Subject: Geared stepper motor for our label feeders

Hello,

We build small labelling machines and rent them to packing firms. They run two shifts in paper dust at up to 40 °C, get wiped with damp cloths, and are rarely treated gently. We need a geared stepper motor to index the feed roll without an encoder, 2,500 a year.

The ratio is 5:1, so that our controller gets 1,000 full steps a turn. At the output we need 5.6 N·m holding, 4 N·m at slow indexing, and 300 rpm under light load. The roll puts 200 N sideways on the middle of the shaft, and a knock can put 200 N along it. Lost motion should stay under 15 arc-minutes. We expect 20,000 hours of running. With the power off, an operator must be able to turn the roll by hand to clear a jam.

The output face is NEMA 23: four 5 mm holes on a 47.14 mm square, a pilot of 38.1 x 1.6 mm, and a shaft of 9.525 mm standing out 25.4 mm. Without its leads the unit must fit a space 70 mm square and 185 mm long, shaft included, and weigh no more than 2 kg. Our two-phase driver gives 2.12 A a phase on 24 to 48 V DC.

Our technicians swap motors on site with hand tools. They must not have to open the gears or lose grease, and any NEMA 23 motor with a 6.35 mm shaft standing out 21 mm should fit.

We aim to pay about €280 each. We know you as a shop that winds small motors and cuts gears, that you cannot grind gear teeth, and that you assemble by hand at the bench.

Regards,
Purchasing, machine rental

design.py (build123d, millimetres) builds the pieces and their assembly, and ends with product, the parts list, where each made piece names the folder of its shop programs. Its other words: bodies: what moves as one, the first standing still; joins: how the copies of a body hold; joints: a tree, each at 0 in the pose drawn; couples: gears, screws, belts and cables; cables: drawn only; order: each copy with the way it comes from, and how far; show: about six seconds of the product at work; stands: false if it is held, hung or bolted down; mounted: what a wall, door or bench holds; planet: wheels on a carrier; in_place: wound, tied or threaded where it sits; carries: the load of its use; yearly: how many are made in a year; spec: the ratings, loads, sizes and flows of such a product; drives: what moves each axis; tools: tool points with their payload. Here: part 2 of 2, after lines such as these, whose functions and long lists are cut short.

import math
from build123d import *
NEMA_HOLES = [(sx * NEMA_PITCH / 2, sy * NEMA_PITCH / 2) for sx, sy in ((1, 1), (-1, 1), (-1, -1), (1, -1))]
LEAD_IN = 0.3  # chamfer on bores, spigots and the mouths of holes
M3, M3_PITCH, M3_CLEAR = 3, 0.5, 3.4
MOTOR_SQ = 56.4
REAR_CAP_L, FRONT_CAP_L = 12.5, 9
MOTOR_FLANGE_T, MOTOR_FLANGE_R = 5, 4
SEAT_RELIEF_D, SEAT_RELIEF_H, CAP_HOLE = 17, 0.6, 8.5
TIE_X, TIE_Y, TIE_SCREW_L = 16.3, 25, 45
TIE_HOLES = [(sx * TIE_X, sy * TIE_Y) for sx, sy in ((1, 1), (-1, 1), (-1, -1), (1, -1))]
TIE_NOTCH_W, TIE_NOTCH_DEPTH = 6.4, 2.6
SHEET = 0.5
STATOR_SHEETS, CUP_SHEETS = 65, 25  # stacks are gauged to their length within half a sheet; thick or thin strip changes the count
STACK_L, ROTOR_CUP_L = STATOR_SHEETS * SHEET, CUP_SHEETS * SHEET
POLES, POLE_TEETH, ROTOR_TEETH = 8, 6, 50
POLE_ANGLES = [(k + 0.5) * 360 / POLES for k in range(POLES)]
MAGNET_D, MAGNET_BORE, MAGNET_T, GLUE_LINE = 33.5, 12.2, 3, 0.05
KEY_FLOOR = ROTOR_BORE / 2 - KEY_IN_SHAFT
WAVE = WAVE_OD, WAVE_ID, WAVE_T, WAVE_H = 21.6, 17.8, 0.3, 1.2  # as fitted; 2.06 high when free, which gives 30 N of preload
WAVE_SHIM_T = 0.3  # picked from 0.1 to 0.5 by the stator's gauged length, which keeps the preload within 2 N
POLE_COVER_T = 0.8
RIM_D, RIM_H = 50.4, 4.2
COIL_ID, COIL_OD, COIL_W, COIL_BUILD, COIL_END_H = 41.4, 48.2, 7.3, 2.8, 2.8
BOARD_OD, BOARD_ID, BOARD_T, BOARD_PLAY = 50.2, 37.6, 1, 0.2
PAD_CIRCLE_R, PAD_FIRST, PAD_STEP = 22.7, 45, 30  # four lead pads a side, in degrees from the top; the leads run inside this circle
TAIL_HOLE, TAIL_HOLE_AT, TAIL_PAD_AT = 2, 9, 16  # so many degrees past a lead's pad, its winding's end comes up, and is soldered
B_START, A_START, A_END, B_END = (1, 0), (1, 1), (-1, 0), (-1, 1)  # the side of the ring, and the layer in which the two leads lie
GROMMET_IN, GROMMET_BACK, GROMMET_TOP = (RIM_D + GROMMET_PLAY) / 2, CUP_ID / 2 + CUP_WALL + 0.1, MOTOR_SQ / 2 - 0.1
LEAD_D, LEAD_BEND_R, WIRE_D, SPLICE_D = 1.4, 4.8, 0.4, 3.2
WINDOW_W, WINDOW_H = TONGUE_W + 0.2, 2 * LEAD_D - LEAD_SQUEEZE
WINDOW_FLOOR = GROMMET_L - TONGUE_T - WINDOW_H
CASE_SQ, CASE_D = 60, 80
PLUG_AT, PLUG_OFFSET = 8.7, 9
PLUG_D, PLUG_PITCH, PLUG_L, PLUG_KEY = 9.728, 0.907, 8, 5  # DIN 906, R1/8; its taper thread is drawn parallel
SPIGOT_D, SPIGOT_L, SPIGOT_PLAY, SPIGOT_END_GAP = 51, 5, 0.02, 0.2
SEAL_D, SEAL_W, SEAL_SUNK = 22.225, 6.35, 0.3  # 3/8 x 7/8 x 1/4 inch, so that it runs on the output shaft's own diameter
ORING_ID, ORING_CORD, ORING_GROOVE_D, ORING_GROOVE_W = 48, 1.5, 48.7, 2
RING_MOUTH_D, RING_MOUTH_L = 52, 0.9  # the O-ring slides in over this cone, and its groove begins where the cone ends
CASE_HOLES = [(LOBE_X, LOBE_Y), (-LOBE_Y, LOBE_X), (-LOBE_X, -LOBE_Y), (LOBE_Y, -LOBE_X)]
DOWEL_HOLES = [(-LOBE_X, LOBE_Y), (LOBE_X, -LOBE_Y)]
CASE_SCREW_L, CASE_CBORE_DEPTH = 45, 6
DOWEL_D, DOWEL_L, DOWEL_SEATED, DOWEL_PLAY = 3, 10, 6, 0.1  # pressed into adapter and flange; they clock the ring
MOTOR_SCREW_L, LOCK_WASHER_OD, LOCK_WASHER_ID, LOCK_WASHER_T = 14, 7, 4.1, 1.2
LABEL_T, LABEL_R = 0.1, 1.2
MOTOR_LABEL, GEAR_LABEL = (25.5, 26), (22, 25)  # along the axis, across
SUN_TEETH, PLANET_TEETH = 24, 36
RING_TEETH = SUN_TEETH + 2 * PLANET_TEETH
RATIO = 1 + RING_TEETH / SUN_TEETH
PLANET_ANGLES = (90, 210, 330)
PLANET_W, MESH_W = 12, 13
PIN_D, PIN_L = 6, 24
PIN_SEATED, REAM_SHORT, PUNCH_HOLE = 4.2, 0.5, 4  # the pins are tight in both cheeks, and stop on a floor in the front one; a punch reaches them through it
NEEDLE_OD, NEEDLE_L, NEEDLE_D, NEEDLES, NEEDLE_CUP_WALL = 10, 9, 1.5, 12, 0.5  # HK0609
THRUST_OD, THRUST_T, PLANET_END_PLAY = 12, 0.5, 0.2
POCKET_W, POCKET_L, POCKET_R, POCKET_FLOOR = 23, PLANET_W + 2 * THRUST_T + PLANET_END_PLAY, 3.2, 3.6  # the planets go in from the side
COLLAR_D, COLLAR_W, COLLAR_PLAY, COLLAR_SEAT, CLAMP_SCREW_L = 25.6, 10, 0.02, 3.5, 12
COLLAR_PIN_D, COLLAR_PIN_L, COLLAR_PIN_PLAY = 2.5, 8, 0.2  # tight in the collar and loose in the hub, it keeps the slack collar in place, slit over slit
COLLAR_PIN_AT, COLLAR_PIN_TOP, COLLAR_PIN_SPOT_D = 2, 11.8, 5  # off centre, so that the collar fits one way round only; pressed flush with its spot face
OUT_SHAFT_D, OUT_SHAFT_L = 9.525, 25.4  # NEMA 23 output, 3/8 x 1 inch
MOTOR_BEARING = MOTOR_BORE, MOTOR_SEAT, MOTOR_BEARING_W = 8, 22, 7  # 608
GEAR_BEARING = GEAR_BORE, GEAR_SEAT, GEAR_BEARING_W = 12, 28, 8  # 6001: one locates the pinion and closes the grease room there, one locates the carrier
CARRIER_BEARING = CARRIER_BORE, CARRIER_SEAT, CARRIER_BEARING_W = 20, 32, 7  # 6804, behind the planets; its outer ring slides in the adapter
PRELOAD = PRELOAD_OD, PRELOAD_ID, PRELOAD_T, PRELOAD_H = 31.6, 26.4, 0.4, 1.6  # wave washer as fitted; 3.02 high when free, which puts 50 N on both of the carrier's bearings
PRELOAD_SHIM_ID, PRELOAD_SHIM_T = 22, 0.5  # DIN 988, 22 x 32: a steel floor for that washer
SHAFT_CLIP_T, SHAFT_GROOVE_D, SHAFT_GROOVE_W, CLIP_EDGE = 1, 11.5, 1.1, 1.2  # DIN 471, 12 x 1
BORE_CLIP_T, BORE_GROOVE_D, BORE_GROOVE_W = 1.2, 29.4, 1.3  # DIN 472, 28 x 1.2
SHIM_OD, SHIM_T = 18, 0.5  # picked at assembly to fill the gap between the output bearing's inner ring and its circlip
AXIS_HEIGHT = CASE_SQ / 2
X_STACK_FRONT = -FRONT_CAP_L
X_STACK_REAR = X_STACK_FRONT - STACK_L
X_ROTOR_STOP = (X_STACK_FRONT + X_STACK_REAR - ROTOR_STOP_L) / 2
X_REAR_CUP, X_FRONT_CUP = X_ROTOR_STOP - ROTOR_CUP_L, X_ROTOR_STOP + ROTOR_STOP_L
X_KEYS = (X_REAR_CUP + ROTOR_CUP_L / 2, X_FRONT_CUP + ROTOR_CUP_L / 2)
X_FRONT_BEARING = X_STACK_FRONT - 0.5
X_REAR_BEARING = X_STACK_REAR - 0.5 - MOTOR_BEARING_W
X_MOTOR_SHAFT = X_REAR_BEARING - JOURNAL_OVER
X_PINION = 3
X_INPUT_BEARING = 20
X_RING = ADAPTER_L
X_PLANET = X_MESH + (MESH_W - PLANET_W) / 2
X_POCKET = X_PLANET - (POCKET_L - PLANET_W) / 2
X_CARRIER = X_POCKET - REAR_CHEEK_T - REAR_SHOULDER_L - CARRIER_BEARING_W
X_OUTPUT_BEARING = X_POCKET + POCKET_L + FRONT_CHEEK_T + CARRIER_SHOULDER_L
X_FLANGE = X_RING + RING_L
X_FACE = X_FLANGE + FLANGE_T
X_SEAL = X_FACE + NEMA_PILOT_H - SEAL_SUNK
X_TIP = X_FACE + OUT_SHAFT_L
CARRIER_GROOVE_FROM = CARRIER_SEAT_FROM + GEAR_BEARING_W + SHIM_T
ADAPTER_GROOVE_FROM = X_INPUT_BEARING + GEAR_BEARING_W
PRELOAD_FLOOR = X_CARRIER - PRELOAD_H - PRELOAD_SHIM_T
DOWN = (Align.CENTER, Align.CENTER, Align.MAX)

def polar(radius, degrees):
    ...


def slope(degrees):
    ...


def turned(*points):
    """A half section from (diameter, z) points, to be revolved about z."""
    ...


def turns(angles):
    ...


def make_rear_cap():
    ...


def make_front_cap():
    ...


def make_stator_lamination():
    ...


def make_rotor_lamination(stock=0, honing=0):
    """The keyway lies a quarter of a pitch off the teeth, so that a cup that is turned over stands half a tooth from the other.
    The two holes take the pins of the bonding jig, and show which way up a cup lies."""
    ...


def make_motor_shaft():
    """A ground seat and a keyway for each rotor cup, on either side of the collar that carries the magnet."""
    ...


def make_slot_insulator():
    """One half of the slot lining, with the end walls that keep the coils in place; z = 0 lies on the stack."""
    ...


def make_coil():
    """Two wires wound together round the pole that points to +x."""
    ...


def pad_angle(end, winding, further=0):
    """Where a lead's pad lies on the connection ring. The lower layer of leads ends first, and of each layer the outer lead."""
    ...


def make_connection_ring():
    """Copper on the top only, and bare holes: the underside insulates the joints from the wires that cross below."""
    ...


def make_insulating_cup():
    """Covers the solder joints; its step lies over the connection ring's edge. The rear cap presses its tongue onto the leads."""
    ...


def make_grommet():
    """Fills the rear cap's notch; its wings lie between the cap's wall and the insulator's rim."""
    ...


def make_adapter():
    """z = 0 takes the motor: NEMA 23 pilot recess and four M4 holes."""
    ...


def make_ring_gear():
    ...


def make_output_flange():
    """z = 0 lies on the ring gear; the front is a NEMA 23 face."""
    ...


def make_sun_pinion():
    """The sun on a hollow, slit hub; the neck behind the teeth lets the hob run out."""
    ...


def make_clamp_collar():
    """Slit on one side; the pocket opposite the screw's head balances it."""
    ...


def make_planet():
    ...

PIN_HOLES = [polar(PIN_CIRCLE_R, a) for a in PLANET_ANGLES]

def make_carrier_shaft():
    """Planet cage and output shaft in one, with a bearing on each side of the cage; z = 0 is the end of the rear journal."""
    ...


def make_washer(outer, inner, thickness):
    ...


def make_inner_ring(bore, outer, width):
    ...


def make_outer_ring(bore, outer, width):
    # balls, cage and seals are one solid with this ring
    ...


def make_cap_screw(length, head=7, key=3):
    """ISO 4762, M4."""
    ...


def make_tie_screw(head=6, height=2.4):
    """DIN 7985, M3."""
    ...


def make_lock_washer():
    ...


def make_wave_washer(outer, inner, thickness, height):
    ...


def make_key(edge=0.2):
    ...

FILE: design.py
def make_shaft_seal():
    """z = 0 is the air side, with the dust lip; the sprung lip faces the grease."""
    r, h, w = OUT_SHAFT_D / 2, (SEAL_D - OUT_SHAFT_D) / 2, SEAL_W
    ring = [(0.93, 0), (1, 0.1), (1, 0.9), (0.93, 1), (0.76, 1), (0.72, 0.95), (0.72, 0.28)]
    lip = [(0.3, 0.28), (0.25, 0.42), (0.3, 0.56), (0.3, 0.76), (0.36, 0.8), (0.36, 0.88), (0.3, 0.95), (0.23, 0.95), (0, 0.72), (0.205, 0.28), (0.22, 0)]
    dust_lip = [(0.25, 0.02), (0.25, 0.2), (0, 0.1), (0, 0.04)]
    with BuildPart() as seal:
        with BuildSketch(Plane.XZ):
            Polygon(*[(r + a * h, b * w) for a, b in ring], *[(r + a * w, b * w) for a, b in lip], align=None)
            Polygon(*[(r + a * w, b * w) for a, b in dust_lip], align=None)
            with Locations((r + 0.34 * w, 0.66 * w)):
                Circle(0.07 * w)  # garter spring
        revolve(axis=Axis.Z)
    return seal.part


def make_pin(d, length):
    """A dowel pin; the tapered end, at z = 0, goes in first."""
    lead = d / 6
    with BuildPart() as pin:
        revolve(turned((0, 0), (d - 2 * lead * slope(15), 0), (d, lead), (d, length), (0, length)), Axis.Z)
        fillet(pin.edges().filter_by(GeomType.CIRCLE).sort_by(Axis.Z)[-1], 0.08 * d)
    return pin.part


def make_needle_cup():
    with BuildPart() as cup:
        Cylinder(NEEDLE_OD / 2, NEEDLE_L)
        fillet(cup.edges().filter_by(GeomType.CIRCLE), 0.8 * NEEDLE_CUP_WALL)
        Cylinder(NEEDLE_OD / 2 - NEEDLE_CUP_WALL, NEEDLE_L - 2 * NEEDLE_CUP_WALL, mode=Mode.SUBTRACT)
        Cylinder(PIN_D / 2 + 0.2 * NEEDLE_D, NEEDLE_L, mode=Mode.SUBTRACT)  # the lips keep the cage in
    return cup.part


def make_needle_cage():
    middle, room = (PIN_D + NEEDLE_D) / 2, NEEDLE_L - 2 * NEEDLE_CUP_WALL
    with BuildPart() as cage:
        Cylinder(middle + 0.25 * NEEDLE_D, room - 0.2)
        Cylinder(middle - 0.2 * NEEDLE_D, room, mode=Mode.SUBTRACT)
        with PolarLocations(middle, NEEDLES):
            Cylinder(NEEDLE_D / 2 - 0.01, room - 1.2)
    return cage.part


def make_shaft_circlip(back=1.8, lug=3.3, lug_w=3.4, gap=3.3, eye=1.7):
    inner, across = SHAFT_GROOVE_D / 2, (gap + lug_w) / 2
    with BuildPart() as ring:
        with BuildSketch() as flat:
            with Locations((0, 0.2 * back)):
                Circle(inner + 0.8 * back)  # off centre: the ring thins toward its lugs
            with Locations((-across, -0.6 * inner), (across, -0.6 * inner)):
                Rectangle(lug_w, inner + lug, align=(Align.CENTER, Align.MAX))
            Circle(inner + lug, mode=Mode.INTERSECT)
            Circle(inner, mode=Mode.SUBTRACT)
            Rectangle(gap, inner + 2 * lug, align=(Align.CENTER, Align.MAX), mode=Mode.SUBTRACT)
            fillet(flat.vertices(), 0.15 * back)
            with Locations([(side * across, -math.sqrt((inner + lug - eye) ** 2 - across**2)) for side in (-1, 1)]):
                Circle(eye / 2, mode=Mode.SUBTRACT)
        extrude(amount=SHAFT_CLIP_T)
    return ring.part


def make_bore_circlip(back=2.9, lug=4.8, gap=5.4, eye=2):
    outer = BORE_GROOVE_D / 2
    reach, across = outer - lug + eye, gap / 2 + eye
    turn = math.asin(across / reach)
    with BuildPart() as ring:
        with BuildSketch() as flat:
            Circle(outer + back)
            with Locations((0, -0.2 * back)):
                Circle(outer - 0.8 * back, mode=Mode.SUBTRACT)  # off centre: the ring thins toward its lugs
            with Locations(turns([math.degrees(turn)])):
                with Locations((-gap / 4, -outer)):
                    Rectangle(2 * eye + gap / 2, 2 * lug)
            mirror(about=Plane.YZ)
            Circle(outer, mode=Mode.INTERSECT)
            Rectangle(gap, 2 * outer, align=(Align.CENTER, Align.MAX), mode=Mode.SUBTRACT)
            fillet(flat.vertices(), 0.2 * back)
            with Locations([(side * across, -reach * math.cos(turn)) for side in (-1, 1)]):
                Circle(eye / 2, mode=Mode.SUBTRACT)
        extrude(amount=BORE_CLIP_T)
    return ring.part


def make_o_ring():
    with BuildPart() as ring:
        Torus((ORING_GROOVE_D + SPIGOT_D) / 4, ORING_CORD / 2)  # stretched onto its groove; drawn round, not squeezed
    return ring.part


def make_access_plug():
    with BuildPart() as plug:
        Cylinder(PLUG_D / 2, PLUG_L, align=DOWN)
        chamfer(plug.edges().filter_by(GeomType.CIRCLE), 0.6 * PLUG_PITCH)
        with BuildSketch():
            RegularPolygon(PLUG_KEY / 2, 6, major_radius=False)
        extrude(amount=-PLUG_L / 2, mode=Mode.SUBTRACT)
    return plug.part


def make_label(length, width):
    with BuildPart() as label:
        with BuildSketch():
            RectangleRounded(length, width, LABEL_R)
        extrude(amount=LABEL_T)
    return label.part


# ================================================================ places
def at(x, across=(0, 0), turn=0, back=False):
    """A piece's z axis along +x (or -x, if back), at that station; across is toward +y and +z."""
    place = Plane.YZ.offset(x).location * Location((across[0], AXIS_HEIGHT + across[1], 0))
    return place * Rotation(0, 180 * back, 0) * Rotation(0, 0, turn)


def on_axis(x, across=(0, 0)):
    return [x, across[0], AXIS_HEIGHT + across[1]]


def in_rear_cap(radius, degrees, depth):
    return tuple((at(X_STACK_REAR, back=True) * Location((*polar(radius, degrees), depth))).position)


if __name__ == "__main__":
    stator_lamination, rotor_lamination = make_stator_lamination(), make_rotor_lamination()
    slot_insulator, coil, planet = make_slot_insulator(), make_coil(), make_planet()
    motor_inner, motor_outer = make_inner_ring(*MOTOR_BEARING), make_outer_ring(*MOTOR_BEARING)
    gear_inner, gear_outer = make_inner_ring(*GEAR_BEARING), make_outer_ring(*GEAR_BEARING)
    needle_cup, needle_cage, planet_pin = make_needle_cup(), make_needle_cage(), make_pin(PIN_D, PIN_L)
    thrust_washer, dowel, o_ring = make_washer(THRUST_OD, PIN_D + 0.06, THRUST_T), make_pin(DOWEL_D, DOWEL_L), make_o_ring()
    shaft_circlip, bore_circlip = make_shaft_circlip(), make_bore_circlip()
    tie_screw, lock_washer = make_tie_screw(), make_lock_washer()
    motor_screw, case_screw, rotor_key = make_cap_screw(MOTOR_SCREW_L), make_cap_screw(CASE_SCREW_L), make_key()
    motor_bearings = (X_REAR_BEARING, X_FRONT_BEARING)
    gear_bearings = (X_INPUT_BEARING, X_OUTPUT_BEARING)
    from_above = Rotation(-90, 0, 0)

    assembly = Compound(children=[
        at(X_STACK_REAR, back=True) * make_rear_cap(),  # Rear cap-1
        at(X_STACK_FRONT) * make_front_cap(),  # Front cap-1
        *[at(X_STACK_REAR + k * SHEET) * stator_lamination for k in range(STATOR_SHEETS)],  # Stator lamination
        at(X_STACK_REAR, back=True) * slot_insulator,  # Slot insulator-1
        at(X_STACK_FRONT) * slot_insulator,  # Slot insulator-2
        *[at(X_STACK_REAR + STACK_L / 2, turn=a, back=True) * coil for a in POLE_ANGLES],  # Coil
        at(X_STACK_REAR - RIM_H, back=True) * make_connection_ring(),  # Connection ring-1
        at(X_STACK_REAR, back=True) * make_insulating_cup(),  # Insulating cup-1
        at(X_STACK_REAR, back=True) * make_grommet(),  # Grommet-1
        at(X_MOTOR_SHAFT) * make_motor_shaft(),  # Motor shaft-1
        *[at(X_REAR_CUP + k * SHEET) * rotor_lamination for k in range(CUP_SHEETS)],  # Rotor lamination
        *[at(X_FRONT_CUP + (k + 1) * SHEET, turn=180, back=True) * rotor_lamination for k in range(CUP_SHEETS)],  # Rotor lamination
        *[at(x, (-KEY_FLOOR, 0)) * Rotation(0, -90, 0) * rotor_key for x in X_KEYS],  # Rotor key
        at(X_ROTOR_STOP + GLUE_LINE) * make_washer(MAGNET_D, MAGNET_BORE, MAGNET_T),  # Magnet-1
        *[at(x) * motor_inner for x in motor_bearings],  # Motor bearing inner ring
        *[at(x) * motor_outer for x in motor_bearings],  # Motor bearing outer ring
        at(X_REAR_BEARING - WAVE_H) * make_wave_washer(*WAVE),  # Wave washer-1
        at(X_REAR_BEARING - WAVE_H - WAVE_SHIM_T) * make_washer(WAVE_OD + 0.3, SEAT_RELIEF_D, WAVE_SHIM_T),  # Motor shim-1
        *[at(-TIE_NOTCH_DEPTH, p) * tie_screw for p in TIE_HOLES],  # Tie screw
        at(0) * make_adapter(),  # Adapter-1
        at(X_RING) * make_ring_gear(),  # Ring gear-1
        at(X_FLANGE) * make_output_flange(),  # Output flange-1
        at(X_PINION) * make_sun_pinion(),  # Sun pinion-1
        at(PLUG_AT) * make_clamp_collar(),  # Clamp collar-1
        at(PLUG_AT, (-PLUG_OFFSET, COLLAR_SEAT)) * from_above * make_cap_screw(CLAMP_SCREW_L),  # Clamp screw-1
        at(PLUG_AT + COLLAR_PIN_AT, (0, COLLAR_PIN_TOP - COLLAR_PIN_L)) * from_above * make_pin(COLLAR_PIN_D, COLLAR_PIN_L),  # Collar pin-1
        at(X_CARRIER) * make_carrier_shaft(),  # Carrier shaft-1
        *[at(X_PLANET, p, 180 / PLANET_TEETH) * planet for p in PIN_HOLES],  # Planet
        *[at(X_POCKET + POCKET_L + PIN_SEATED, p, back=True) * planet_pin for p in PIN_HOLES],  # Planet pin
        *[at(X_PLANET + PLANET_W / 2, p) * needle_cup for p in PIN_HOLES],  # Needle cup
        *[at(X_PLANET + PLANET_W / 2, p) * needle_cage for p in PIN_HOLES],  # Needle cage
        *[at(x, p) * thrust_washer for x in (X_POCKET + POCKET_L - THRUST_T, X_POCKET) for p in PIN_HOLES],  # Thrust washer
        *[at(x) * gear_inner for x in gear_bearings],  # Gear bearing inner ring
        *[at(x) * gear_outer for x in gear_bearings],  # Gear bearing outer ring
        at(X_CARRIER) * make_inner_ring(*CARRIER_BEARING),  # Carrier bearing inner ring-1
        at(X_CARRIER) * make_outer_ring(*CARRIER_BEARING),  # Carrier bearing outer ring-1
        at(X_CARRIER - PRELOAD_H) * make_wave_washer(*PRELOAD),  # Preload washer-1
        at(PRELOAD_FLOOR) * make_washer(CARRIER_SEAT - 0.1, PRELOAD_SHIM_ID, PRELOAD_SHIM_T),  # Preload shim-1
        at(X_OUTPUT_BEARING + GEAR_BEARING_W) * make_washer(SHIM_OD, GEAR_BORE + 0.06, SHIM_T),  # Output shim-1
        at(X_SEAL, back=True) * make_shaft_seal(),  # Shaft seal-1
        *[at(x) * shaft_circlip for x in (X_INPUT_BEARING - SHAFT_CLIP_T, X_CARRIER + CARRIER_GROOVE_FROM)],  # Shaft circlip
        *[at(x) * bore_circlip for x in (ADAPTER_GROOVE_FROM, X_OUTPUT_BEARING - BORE_CLIP_T)],  # Bore circlip
        *[at(x) * o_ring for x in (X_RING + RING_MOUTH_L + ORING_GROOVE_W / 2, X_FLANGE - RING_MOUTH_L - ORING_GROOVE_W / 2)],  # O ring
        *[at(x, p, back=back) * dowel for x, back in ((X_RING - DOWEL_SEATED, False), (X_FLANGE + DOWEL_SEATED, True)) for p in DOWEL_HOLES],  # Dowel
        *[at(X_FACE - CASE_CBORE_DEPTH, p) * case_screw for p in CASE_HOLES],  # Case screw
        *[at(-MOTOR_FLANGE_T, p, 90, back=True) * lock_washer for p in NEMA_HOLES],  # Lock washer
        *[at(-MOTOR_FLANGE_T - LOCK_WASHER_T, p, back=True) * motor_screw for p in NEMA_HOLES],  # Motor screw
        at(PLUG_AT, (-PLUG_OFFSET, CASE_SQ / 2)) * from_above * Rotation(0, 0, 30) * make_access_plug(),  # Access plug-1
        Location((X_STACK_FRONT - SHEET / 2 - MOTOR_LABEL[0] / 2, -MOTOR_SQ / 2, AXIS_HEIGHT), (90, 0, 0)) * make_label(*MOTOR_LABEL),  # Motor label-1
        Location((X_FLANGE - LEAD_IN - GEAR_LABEL[0] / 2, 0, CASE_SQ)) * make_label(*GEAR_LABEL),  # Gearhead label-1
    ])


# ================================================================ product
def copies(name, *numbers):
    """copies("Pin", 3) names the first three; with more numbers, just those."""
    return [f"{name}-{n}" for n in (range(1, numbers[0] + 1) if len(numbers) == 1 else numbers)]


def made(folder, material, finish, **more):
    return {"folder": folder, "material": material, "finish": finish, **more}


def bought(name, material, finish, grams, **more):
    return {"bought": name, "material": material, "finish": finish, "grams": grams, **more}


def thread(d, pitch, start, end, male=False):
    return {"male": male, "d": d, "pitch": pitch, "from": list(start), "to": list(end)}


def put(names, way=None, travel=None):
    step = {"put": [names] if isinstance(names, str) else list(names)}
    return {**step, "from": way, "travel": travel} if way else step


def group(name, *steps):
    return {"group": name, "steps": list(steps)}


def cable(d, finish, points):
    """A cable that runs smoothly through the points."""
    points = [Vector(p) for p in points]
    ways = [((b - p).normalized() + (p - a).normalized()).normalized() for a, p, b in zip(points, points[1:], points[2:])]
    ways = [(points[1] - points[0]).normalized(), *ways, (points[-1] - points[-2]).normalized()]
    return {"d": d, "finish": finish, "through": [["frame", [round(v, 2) for v in p], [round(v, 3) for v in w]] for p, w in zip(points, ways)]}


def lead(end, winding, finish, free):
    """From its pad inward to its lane, past the other joints, in one bend out through the grommet, and on through the free points."""
    side, upper = end
    lane, column = BOARD_ID / 2 + (winding + 0.5) * LEAD_D, (winding + 0.5) * LEAD_D
    on_pad, row = RIM_H + BOARD_T + LEAD_D / 2, WINDOW_FLOOR + WINDOW_H * (0.25 + upper / 2)
    lying, bend = on_pad + upper * LEAD_D, LEAD_BEND_R + (1 - winding) * LEAD_D
    centre = column + bend, math.sqrt((lane + bend) ** 2 - (column + bend) ** 2)
    leaves = math.degrees(math.atan2(*centre))  # where the bend leaves the lane, in degrees from the top
    pad = abs(pad_angle(end, winding) - 90)
    points = [in_rear_cap(PAD_CIRCLE_R, 90 - side * pad, on_pad), in_rear_cap(lane + 0.3 * (PAD_CIRCLE_R - lane), 90 - side * (pad - 10), (on_pad + lying) / 2)]
    points += [in_rear_cap(lane, 90 - side * a, lying) for a in range(pad - 20, 25, -10)]
    points += [in_rear_cap(lane, 90 - side * 25, lying + 0.15 * (row - lying))]
    for share, sunk in ((1, 0.5), (0.66, 0.75), (0.33, 0.95), (0, 1)):
        across, down = polar(bend, share * (90 - leaves))
        points += [on_axis(X_STACK_REAR - lying - sunk * (row - lying), (-side * (centre[0] - across), centre[1] - down))]
    points += [on_axis(X_STACK_REAR - row, (-side * column, height)) for height in (GROMMET_BACK, GROMMET_TOP - 0.5, MOTOR_SQ / 2 + 0.5)]
    return cable(LEAD_D, finish, points + free)


def tail(end, winding, pole):
    """A winding's end: from its coil along the underside of the connection ring, up through its hole, and onto its pad."""
    side, upper = end
    lane, hole, rise = PAD_CIRCLE_R + (2 * upper + 1 - winding) * WIRE_D, pad_angle(end, winding, TAIL_HOLE_AT), RIM_H + BOARD_T + WIRE_D / 2 - ON_COIL
    points = [in_rear_cap(lane, pole + (hole + side * 12 - pole) * k / 3, ON_COIL) for k in range(4)]
    points += [in_rear_cap(PAD_CIRCLE_R, hole + side * 6, ON_COIL)]
    points += [in_rear_cap(PAD_CIRCLE_R, hole - side * 2 * k, ON_COIL + rise * (1 + math.sin(k * math.pi / 4)) / 2) for k in range(-2, 3)]
    return points + [in_rear_cap(PAD_CIRCLE_R, pad_angle(end, winding, TAIL_PAD_AT), ON_COIL + rise)]


def magnet_wire(winding, poles, start, end):
    """One winding outside its four coils: two tails, and three crossovers under the connection ring. All keep their enamel up to the pads."""
    lane = PAD_CIRCLE_R - (1 + winding + 2 * (start == B_START)) * WIRE_D
    crossovers = [[in_rear_cap(lane, pole - a, ON_COIL) for a in (5, 25, 45, 65, 85)] for pole in poles[:-1]]
    return [cable(WIRE_D, "copper", points) for points in [tail(start, winding, poles[0]), tail(end, winding, poles[-1]), *crossovers]]


ON_COIL = POLE_COVER_T + COIL_END_H + WIRE_D / 2
FORWARD, BACKWARD, ABOVE, SIDEWAYS = [1, 0, 0], [-1, 0, 0], [0, 0, 1], [0, -1, 0]
STATOR, ROTOR = copies("Stator lamination", STATOR_SHEETS), copies("Rotor lamination", 2 * CUP_SHEETS)
ANODISED = "#8e8c9e anodised aluminium"
CUPS = {"rear cup": ROTOR[:CUP_SHEETS], "front cup": ROTOR[CUP_SHEETS:]}
OVER_UNDERCUTS = ROTOR[CUP_SHEETS - 2:CUP_SHEETS + 2]
BEARING_608, BEARING_6804 = "BEARING 608, 2Z (shields)", "BEARING 6804, 2Z (shields)"
BEARING_6001 = "BEARING 6001, 2RS (seals), C3"  # its play allows for two tight rings
HK0609 = "drawn cup needle bearing HK0609, 6 x 10 x 9"
LOCKED = "12.9 with locking patch"
# At the motor, on 48 V: the running torque holds to about 900 rpm and falls to about half of it at 1500.
HOLDING_TORQUE, RUNNING_TORQUE, EFFICIENCY, MOTOR_RPM = 1.25, 0.9, 0.9, 1500
SHAFT_LOAD = 200  # newtons, radial at the middle of the shaft, and axial


def bearing(kind, n):
    return [f"{kind} bearing inner ring-{n}", f"{kind} bearing outer ring-{n}"]


product = {
    "name": "Geared stepper motor, NEMA 23, 5:1 planetary",
    "yearly": 2500,
    "pieces": {
        "Rear cap": made("rear_cap", "aluminium A380", "aluminium", threads=[thread(M3, M3_PITCH, (*p, 0), (*p, REAR_CAP_L)) for p in TIE_HOLES]),
        "Front cap": made("front_cap", "aluminium A380", "aluminium"),
        "Stator lamination": made("stator_lamination", "electrical steel M400-50A", "#2b2b2d paint"),
        "Rotor lamination": made("rotor_lamination", "electrical steel M400-50A", "steel"),
        "Motor shaft": made("motor_shaft", "stainless steel 303", "stainless steel"),
        "Slot insulator": made("slot_insulator", "PA6", "#ece9df plastic"),
        "Connection ring": made("connection_ring", "FR4", "green plastic"),
        "Insulating cup": made("insulating_cup", "PA6", "#dddcd0 plastic"),
        "Grommet": made("grommet", "PA6", "#dddcd0 plastic"),
        "Adapter": made("adapter", "aluminium 6061-T6", ANODISED),
        "Ring gear": made("ring_gear", "stainless steel 420", "stainless steel"),
        "Output flange": made("output_flange", "aluminium 6061-T6", ANODISED),
        "Sun pinion": made("sun_pinion", "alloy steel 42CrMo4", "steel"),
        "Clamp collar": made("clamp_collar", "alloy steel 42CrMo4", "blackened steel"),
        "Planet": made("planet", "case-hardening steel 16MnCr5", "steel"),
        "Carrier shaft": made("carrier_shaft", "stainless steel 420", "stainless steel"),
        "Coil": bought("enamelled copper wire 0.4 mm, class B, 2 x 15 turns", "copper", "copper", 3.1),  # bought as wire; the turns are one solid
        "Magnet": bought("ring magnet 33.5 x 12.2 x 3, magnetised along, neodymium N42SH", "neodymium magnet", "nickel", 17.2),  # to order; magnetised in the closed motor
        "Motor bearing inner ring": {"bought": BEARING_608},
        "Motor bearing outer ring": {"bought": BEARING_608},
        "Gear bearing inner ring": {"bought": BEARING_6001},
        "Gear bearing outer ring": {"bought": BEARING_6001},
        "Carrier bearing inner ring": {"bought": BEARING_6804},
        "Carrier bearing outer ring": {"bought": BEARING_6804},
        "Shaft seal": bought("rotary shaft seal 9.525 x 22.225 x 6.35 (3/8 x 7/8 x 1/4 inch), with dust lip, nbr", "rubber", "black rubber", 4.3),
        "Needle cup": bought(HK0609, "case-hardened sheet steel", "bright steel", 1.38),
        "Needle cage": bought(HK0609, "bearing steel 100Cr6 needles in a steel cage", "bright steel", 1.12),
        "Wave washer": bought("wave spring washer for bearing 608, 21.6 x 17.8 x 0.3, 30 N", "spring steel", "bright steel", 0.28, flexible=True),
        "Preload washer": bought("wave spring washer for bearing 6201, 31.6 x 26.4 x 0.4, 50 N", "spring steel", "bright steel", 0.74, flexible=True),
        "Preload shim": bought("shim ring 22 x 32 x 0.5, steel, DIN 988", "steel strip, cold rolled", "steel", 1.65),
        "Motor shim": bought("shim ring 17 x 21.9 x 0.3, steel, from a set of 0.1 to 0.5", "steel strip, cold rolled", "steel", 0.35),
        "Output shim": bought("shim ring 12 x 18 x 0.5, steel, DIN 988", "steel strip, cold rolled", "steel", 0.55),
        "Thrust washer": bought("thrust washer 6 x 12 x 0.5, hardened steel", "hardened steel, 60 HRC", "steel", 0.33),
        "Planet pin": bought("hardened dowel pin 6 h6 x 24, steel", "hardened steel, 60 HRC", "ground steel", 5.3),
        "Collar pin": bought("hardened dowel pin 2.5 m6 x 8, steel, ISO 8734", "hardened steel, 60 HRC", "ground steel", 0.3),
        "Rotor key": bought("parallel key DIN6885 A 3 x 3 x 10, steel C45", "steel C45", "bright steel", 0.66),
        "Dowel": bought("hardened dowel pin 3 m6 x 10, steel, ISO 8734", "hardened steel, 60 HRC", "ground steel", 0.55),
        "Shaft circlip": bought("shaft circlip DIN 471 12 x 1, groove 11.5 x 1.1", "spring steel", "blackened spring steel", 0.53),
        "Bore circlip": bought("bore circlip DIN 472 28 x 1.2, groove 29.4 x 1.3", "spring steel", "blackened spring steel", 1.9),
        "O ring": {"bought": f"ORING {ORING_ID}x{ORING_CORD}", "material": "rubber FKM"},
        "Tie screw": bought(f"pan head screw DIN 7985 M3 x {TIE_SCREW_L}, cross recess, with locking patch", "zinc steel", "zinc steel", 2.4,
                            threads=[thread(M3, M3_PITCH, (0, 0, 0), (0, 0, -TIE_SCREW_L), male=True)]),
        "Case screw": {"bought": f"ISO4762 M4x{CASE_SCREW_L} {LOCKED}", "finish": "blackened steel"},
        "Clamp screw": {"bought": f"ISO4762 M4x{CLAMP_SCREW_L} {LOCKED}", "finish": "blackened steel"},
        "Motor screw": {"bought": f"ISO4762 M4x{MOTOR_SCREW_L}", "finish": "stainless steel"},
        "Lock washer": bought("spring lock washer M4, DIN 7980, square section, 4.1 x 7 x 1.2", "zinc steel", "zinc steel", 0.19),
        "Access plug": bought("taper screw plug DIN906 R1/8, steel, hexagon socket 5", "mild steel S235", "blackened steel", 3.6,
                              threads=[{**thread(PLUG_D, PLUG_PITCH, (0, 0, 0), (0, 0, -PLUG_L), male=True), "taper": "1:16"}]),
        "Motor label": bought("self-adhesive polyester label 25.5 x 26, printed with a hot-surface warning", "PET", "#c9c8bc plastic", 0.09),
        "Gearhead label": bought("self-adhesive polyester label 22 x 25, printed with a hot-surface warning", "PET", "white plastic", 0.08),
    },
    "bodies": {
        "frame": ["Output flange-1"],
        "rotor": ["Motor shaft-1", *ROTOR, *copies("Rotor key", 2), "Magnet-1", *copies("Motor bearing inner ring", 2), "Sun pinion-1",
                  "Clamp collar-1", "Collar pin-1", "Clamp screw-1", "Gear bearing inner ring-1", "Shaft circlip-1"],
        # needle cages and thrust washers turn freely on the pins; they are listed with the carrier
        "carrier": ["Carrier shaft-1", *copies("Planet pin", 3), *copies("Thrust washer", 6), *copies("Needle cage", 3),
                    "Gear bearing inner ring-2", "Carrier bearing inner ring-1", "Output shim-1", "Shaft circlip-2"],
        **{f"planet {n}": [f"Planet-{n}", f"Needle cup-{n}"] for n in (1, 2, 3)},
    },
    "joins": [
        *[[a, b, "glue"] for stack in (STATOR, *CUPS.values()) for a, b in zip(stack, stack[1:])],  # bonding varnish
        *[[sheet, "Motor shaft-1", "press"] for sheet in ROTOR if sheet not in OVER_UNDERCUTS],
        *[["Magnet-1", sheet, "glue"] for sheet in ROTOR[CUP_SHEETS - 1:CUP_SHEETS + 1]],
        *[[coil, half, "tie"] for coil in copies("Coil", POLES) for half in copies("Slot insulator", 2)],  # wound round both halves
        ["Connection ring-1", "Slot insulator-1", "glue"],  # a bead of epoxy along the rim
        *[[ring, "Motor shaft-1", "press"] for ring in copies("Motor bearing inner ring", 2)],
        ["Sun pinion-1", "Motor shaft-1", "clamp"],
        ["Clamp collar-1", "Sun pinion-1", "clamp"],
        ["Collar pin-1", "Clamp collar-1", "press"],
        ["Gear bearing inner ring-1", "Sun pinion-1", "press"],
        ["Gear bearing outer ring-1", "Adapter-1", "press"],
        ["Gear bearing inner ring-2", "Carrier shaft-1", "press"],
        ["Gear bearing outer ring-2", "Output flange-1", "press"],
        ["Carrier bearing inner ring-1", "Carrier shaft-1", "press"],
        ["Shaft seal-1", "Output flange-1", "press"],
        *[[pin, "Carrier shaft-1", "press"] for pin in copies("Planet pin", 3)],
        *[[f"Needle cup-{n}", f"Planet-{n}", "press"] for n in (1, 2, 3)],
        *[[dowel, "Adapter-1", "press"] for dowel in copies("Dowel", 1, 2)],
        *[[dowel, "Output flange-1", "press"] for dowel in copies("Dowel", 3, 4)],
        ["Shaft circlip-1", "Sun pinion-1", "snap"],  # the four circlips are sprung into their grooves with pliers
        ["Shaft circlip-2", "Carrier shaft-1", "snap"],
        ["Bore circlip-1", "Adapter-1", "snap"],
        ["Bore circlip-2", "Output flange-1", "snap"],
        ["Motor label-1", STATOR[40], "glue"],  # it sticks to all the sheets under it
        ["Gearhead label-1", "Ring gear-1", "glue"],
    ],
    "joints": [
        {"name": "output", "type": "hinge", "on": "frame", "moves": "carrier", "at": on_axis(X_OUTPUT_BEARING), "axis": FORWARD},
        {"name": "rotor", "type": "hinge", "on": "frame", "moves": "rotor", "at": on_axis(X_FRONT_BEARING), "axis": FORWARD},
        *[{"name": f"planet {n}", "type": "hinge", "on": "carrier", "moves": f"planet {n}", "at": on_axis(X_PLANET + PLANET_W / 2, p), "axis": FORWARD}
          for n, p in enumerate(PIN_HOLES, 1)],
    ],
    "couples": [
        *[{"follows": f"planet {n}", "drive": "output", "ratio": -RING_TEETH / PLANET_TEETH, "between": [f"Planet-{n}", "Ring gear-1"], "planet": True} for n in (1, 2, 3)],
        {"follows": "rotor", "drive": "output", "ratio": RATIO, "between": ["Sun pinion-1", "Planet-1"], "planet": True},
    ],
    "drives": [{"joint": "output", "by": [STATOR[15], ROTOR[11]], "rated": RUNNING_TORQUE * RATIO * EFFICIENCY,
                "peak": HOLDING_TORQUE * RATIO * EFFICIENCY, "speed": MOTOR_RPM * 6 / RATIO, "brake": False}],
    "tools": [{"on": "Carrier shaft-1", "at": on_axis(X_FACE + OUT_SHAFT_L / 2), "payload_kg": SHAFT_LOAD / 10}],

    # Supply: the machine's two-phase chopper driver on 24 to 48 V DC, 2.12 A a phase; its stop button cuts that supply.
    # Phase A: orange lead, winding A1 on coils 1, 7, 5, 3, orange/white spliced to black/white, winding A2 on the same coils, black lead.
    # Phase B: red lead, winding B1 on coils 2, 8, 6, 4, red/white spliced to yellow/white, winding B2 on the same coils, yellow lead.
    # Each phase's coils are wound clockwise and anticlockwise in turn. A winding has 0.75 ohm, a phase 1.5 ohm and 5 mH; the leads are 22 AWG.
    # The driver limits the current and has the fuse. There is no brake, encoder or sensor.
    # Winding ends and leads are soldered to the connection ring; they are cables here and not joins
    "cables": [
        lead(B_START, 0, "#d8304f plastic", [(-48, 0, 64.5), (-55.5, 0, 69), (-63, -2, 72), (-71, -4, 70.5), (-75, -0.5, 61), (-73.5, 5, 53), (-70, 13.5, 50),
                                             (-69, 21.5, 50), (-73, 28, 51), (-80, 29.5, 52), (-92.5, 27, 54), (-99, 25.5, 54), (-104.5, 23.5, 53)]),
        lead(B_END, 1, "#dfe070 plastic", [(-49.5, 0, 64), (-55.5, -1, 67), (-63.5, -1, 68.5), (-71, 0, 66.5), (-75, 4, 58), (-72.5, 9.5, 51), (-69, 17.5, 47.5),
                                           (-68.5, 25, 47.5), (-72.5, 31.5, 48.5), (-79, 32.5, 49.5), (-86, 28.5, 51), (-96, 27, 51.5), (-107, 28, 53)]),
        lead(A_START, 0, "#eeb483 plastic", [(-50, 1.5, 65), (-57, 2, 68.5), (-66, 0, 73), (-73, -3, 73), (-77, -5, 66.5), (-78.5, -6, 59), (-76.5, -3.5, 52),
                                             (-73, 4.5, 48), (-72.5, 14.5, 46), (-75, 24, 45), (-81.5, 31, 45), (-89, 36.5, 46)]),
        lead(A_END, 1, "black plastic", [(-48.5, 2, 63.5), (-56.5, 1.5, 66), (-64, 2, 67), (-71, 1, 68), (-77, 0, 63), (-81.5, 0, 55), (-78.5, 6.5, 48),
                                         (-73, 13, 45.5), (-71, 20, 47), (-72, 24.5, 51), (-76.5, 26.5, 57)]),
        lead(B_END, 0, "white plastic", [(-49.5, 3, 64), (-57.5, 4, 67.5), (-68, 4, 70), (-76.5, 4, 69.5), (-82, 4, 67.7), (-86, 3.5, 66.3)]),
        lead(B_START, 1, "white plastic", [(-48, -1.5, 63), (-53, 1, 65), (-59.5, 4, 65.5), (-68.5, 5, 66.5), (-76.5, 4.5, 67.5), (-82, 4, 66.3), (-86, 3.5, 65)]),
        lead(A_END, 0, "white plastic", [(-47.5, 0, 63.5), (-52, -2, 66), (-58, -4, 68), (-67.5, -5.5, 71.5), (-73, -5.5, 73), (-78.5, -5, 72.2), (-82.5, -4.6, 71)]),
        lead(A_START, 1, "white plastic", [(-50, -2.5, 63), (-58.5, -3, 65), (-67, -4, 68.5), (-73, -5, 71.3), (-78.5, -5, 70.8), (-82.5, -4.6, 69.6)]),
        cable(SPLICE_D, "#e8dc3c plastic", [(-82, 4, 67), (-91.5, 2.8, 63.8), (-100.5, 1.7, 60.5)]),  # the two soldered series splices in their heat-shrink sleeves
        cable(SPLICE_D, "#e8dc3c plastic", [(-78.5, -5, 71.5), (-88, -4, 68.6), (-97.5, -3, 65.8)]),
        *[wire for winding in (0, 1) for poles, start, end in ((POLE_ANGLES[:1] + POLE_ANGLES[6:0:-2], A_START, A_END), (POLE_ANGLES[1:2] + POLE_ANGLES[7:1:-2], B_START, B_END))
          for wire in magnet_wire(winding, poles, start, end)],
    ],
    "order": [
        group("stator",
              put(STATOR[0]), *[put(sheet, FORWARD, 5) for sheet in STATOR[1:]],
              put("Slot insulator-1", BACKWARD, 20), put("Slot insulator-2", FORWARD, 20),
              {**put(copies("Coil", POLES)), "in_place": "wound"},
              put("Connection ring-1", BACKWARD, 10), put("Grommet-1", BACKWARD, 10), put("Insulating cup-1", BACKWARD, 15)),
        *[group(name, put(cup[0]), *[put(sheet, FORWARD, 5) for sheet in cup[1:]]) for name, cup in CUPS.items()],  # bonded on the jig's pins, then honed
        group("rotor",  # the front cup goes on turned over; the teeth are ground before the bearings go on
              put("Motor shaft-1"), put("Rotor key-1", SIDEWAYS, 5), put("@rear cup", BACKWARD, 25), put("Magnet-1", FORWARD, 50),
              put("Rotor key-2", SIDEWAYS, 15), put("@front cup", FORWARD, 50),
              put(bearing("Motor", 1), BACKWARD, 12), put(bearing("Motor", 2), FORWARD, 35)),
        group("motor",
              put("Rear cap-1"), put("Motor shim-1", FORWARD, 15), put("Wave washer-1", FORWARD, 15), put("@stator", FORWARD, 15), put("@rotor", FORWARD, 50),
              put("Front cap-1", FORWARD, 35), put(copies("Tie screw", 4), FORWARD, 50), put("Motor label-1", SIDEWAYS, 10)),
        *[group(f"planet {n}", put(f"Planet-{n}"), put([f"Needle cup-{n}", f"Needle cage-{n}"], FORWARD, 15)) for n in (1, 2, 3)],
        group("carrier",  # grease holds the thrust washers on the cheeks until the pins pick them up
              put("Carrier shaft-1"),
              *[put(names, [0, *polar(1, a)], 20) for n, a in enumerate(PLANET_ANGLES, 1) for names in (copies("Thrust washer", n, n + 3), f"@planet {n}")],
              put(copies("Planet pin", 3), BACKWARD, 35), put(bearing("Carrier", 1), BACKWARD, 10)),
        group("pinion",
              put("Sun pinion-1"), put(bearing("Gear", 1), BACKWARD, 30), put("Shaft circlip-1", BACKWARD, 20),
              put("Clamp collar-1", BACKWARD, 15), put("Collar pin-1", ABOVE, 12)),
        group("input",  # the clamp screw goes in through the access hole, and stays slack
              put("Adapter-1"), put(copies("Dowel", 1, 2), FORWARD, 12), put("@pinion", FORWARD, 50), put("Bore circlip-1", FORWARD, 35),
              put("Clamp screw-1", ABOVE, 40), put("Preload shim-1", FORWARD, 35), put("Preload washer-1", FORWARD, 35), put("O ring-1", FORWARD, 20)),
        put("Output flange-1"), put(copies("Dowel", 3, 4), BACKWARD, 14), put(bearing("Gear", 2), BACKWARD, 15), put("Bore circlip-2", BACKWARD, 10), put("O ring-2", BACKWARD, 10),
        # a tube through the seal's bore backs the inner ring while the carrier is pressed in; the seal slides over the flat on a sleeve
        put("@carrier", BACKWARD, 50), put("Output shim-1", FORWARD, 40), put("Shaft circlip-2", FORWARD, 40), put("Shaft seal-1", FORWARD, 35),
        # the shaft is turned until the teeth slip into mesh, and the gears are packed with 8 g of synthetic EP grease, NLGI 1
        put("Ring gear-1", BACKWARD, 45), put("@input", BACKWARD, 35), put(copies("Case screw", 4), FORWARD, 55), put("Gearhead label-1", ABOVE, 10),
        # the motor centres by its shaft; the clamp screw gets its 4.2 N m through the access hole before the motor screws go in
        put("@motor", BACKWARD, 25), put(copies("Lock washer", 4), BACKWARD, 55), put(copies("Motor screw", 4), BACKWARD, 65),
        put("Access plug-1", ABOVE, 12),
    ],
    "show": [
        *[{"move": {"output": 90 * n}, "seconds": 0.8} for n in (1, 2, 3, 4)],
        {"move": {"output": -360}, "seconds": 2.4, "steady": True},
        {"move": {"output": 0}, "seconds": 1.2},
    ],
    "carries": [{"on": ["Carrier shaft-1"], "newtons": SHAFT_LOAD}],
    "stands": False,
    "mounted": ["Output flange-1"],
    "spec": {
        "grams": 1800,  # an estimate: 0.7 kg of motor and 1.1 kg of gearhead
        "volts": 48,
        "watts": 13.5,  # heat in both phases at standstill
        "mates": [["Output flange-1", "NEMA 23"]],
        "loads": [{"on": "Carrier shaft-1", "newtons": SHAFT_LOAD, "way": [0, 0, -1], "at": on_axis(X_FACE + OUT_SHAFT_L / 2)},
                  {"on": "Carrier shaft-1", "newtons": SHAFT_LOAD, "way": BACKWARD, "at": on_axis(X_TIP)},
                  {"joint": "output", "newton_metres": HOLDING_TORQUE * RATIO * EFFICIENCY}],
    },
}
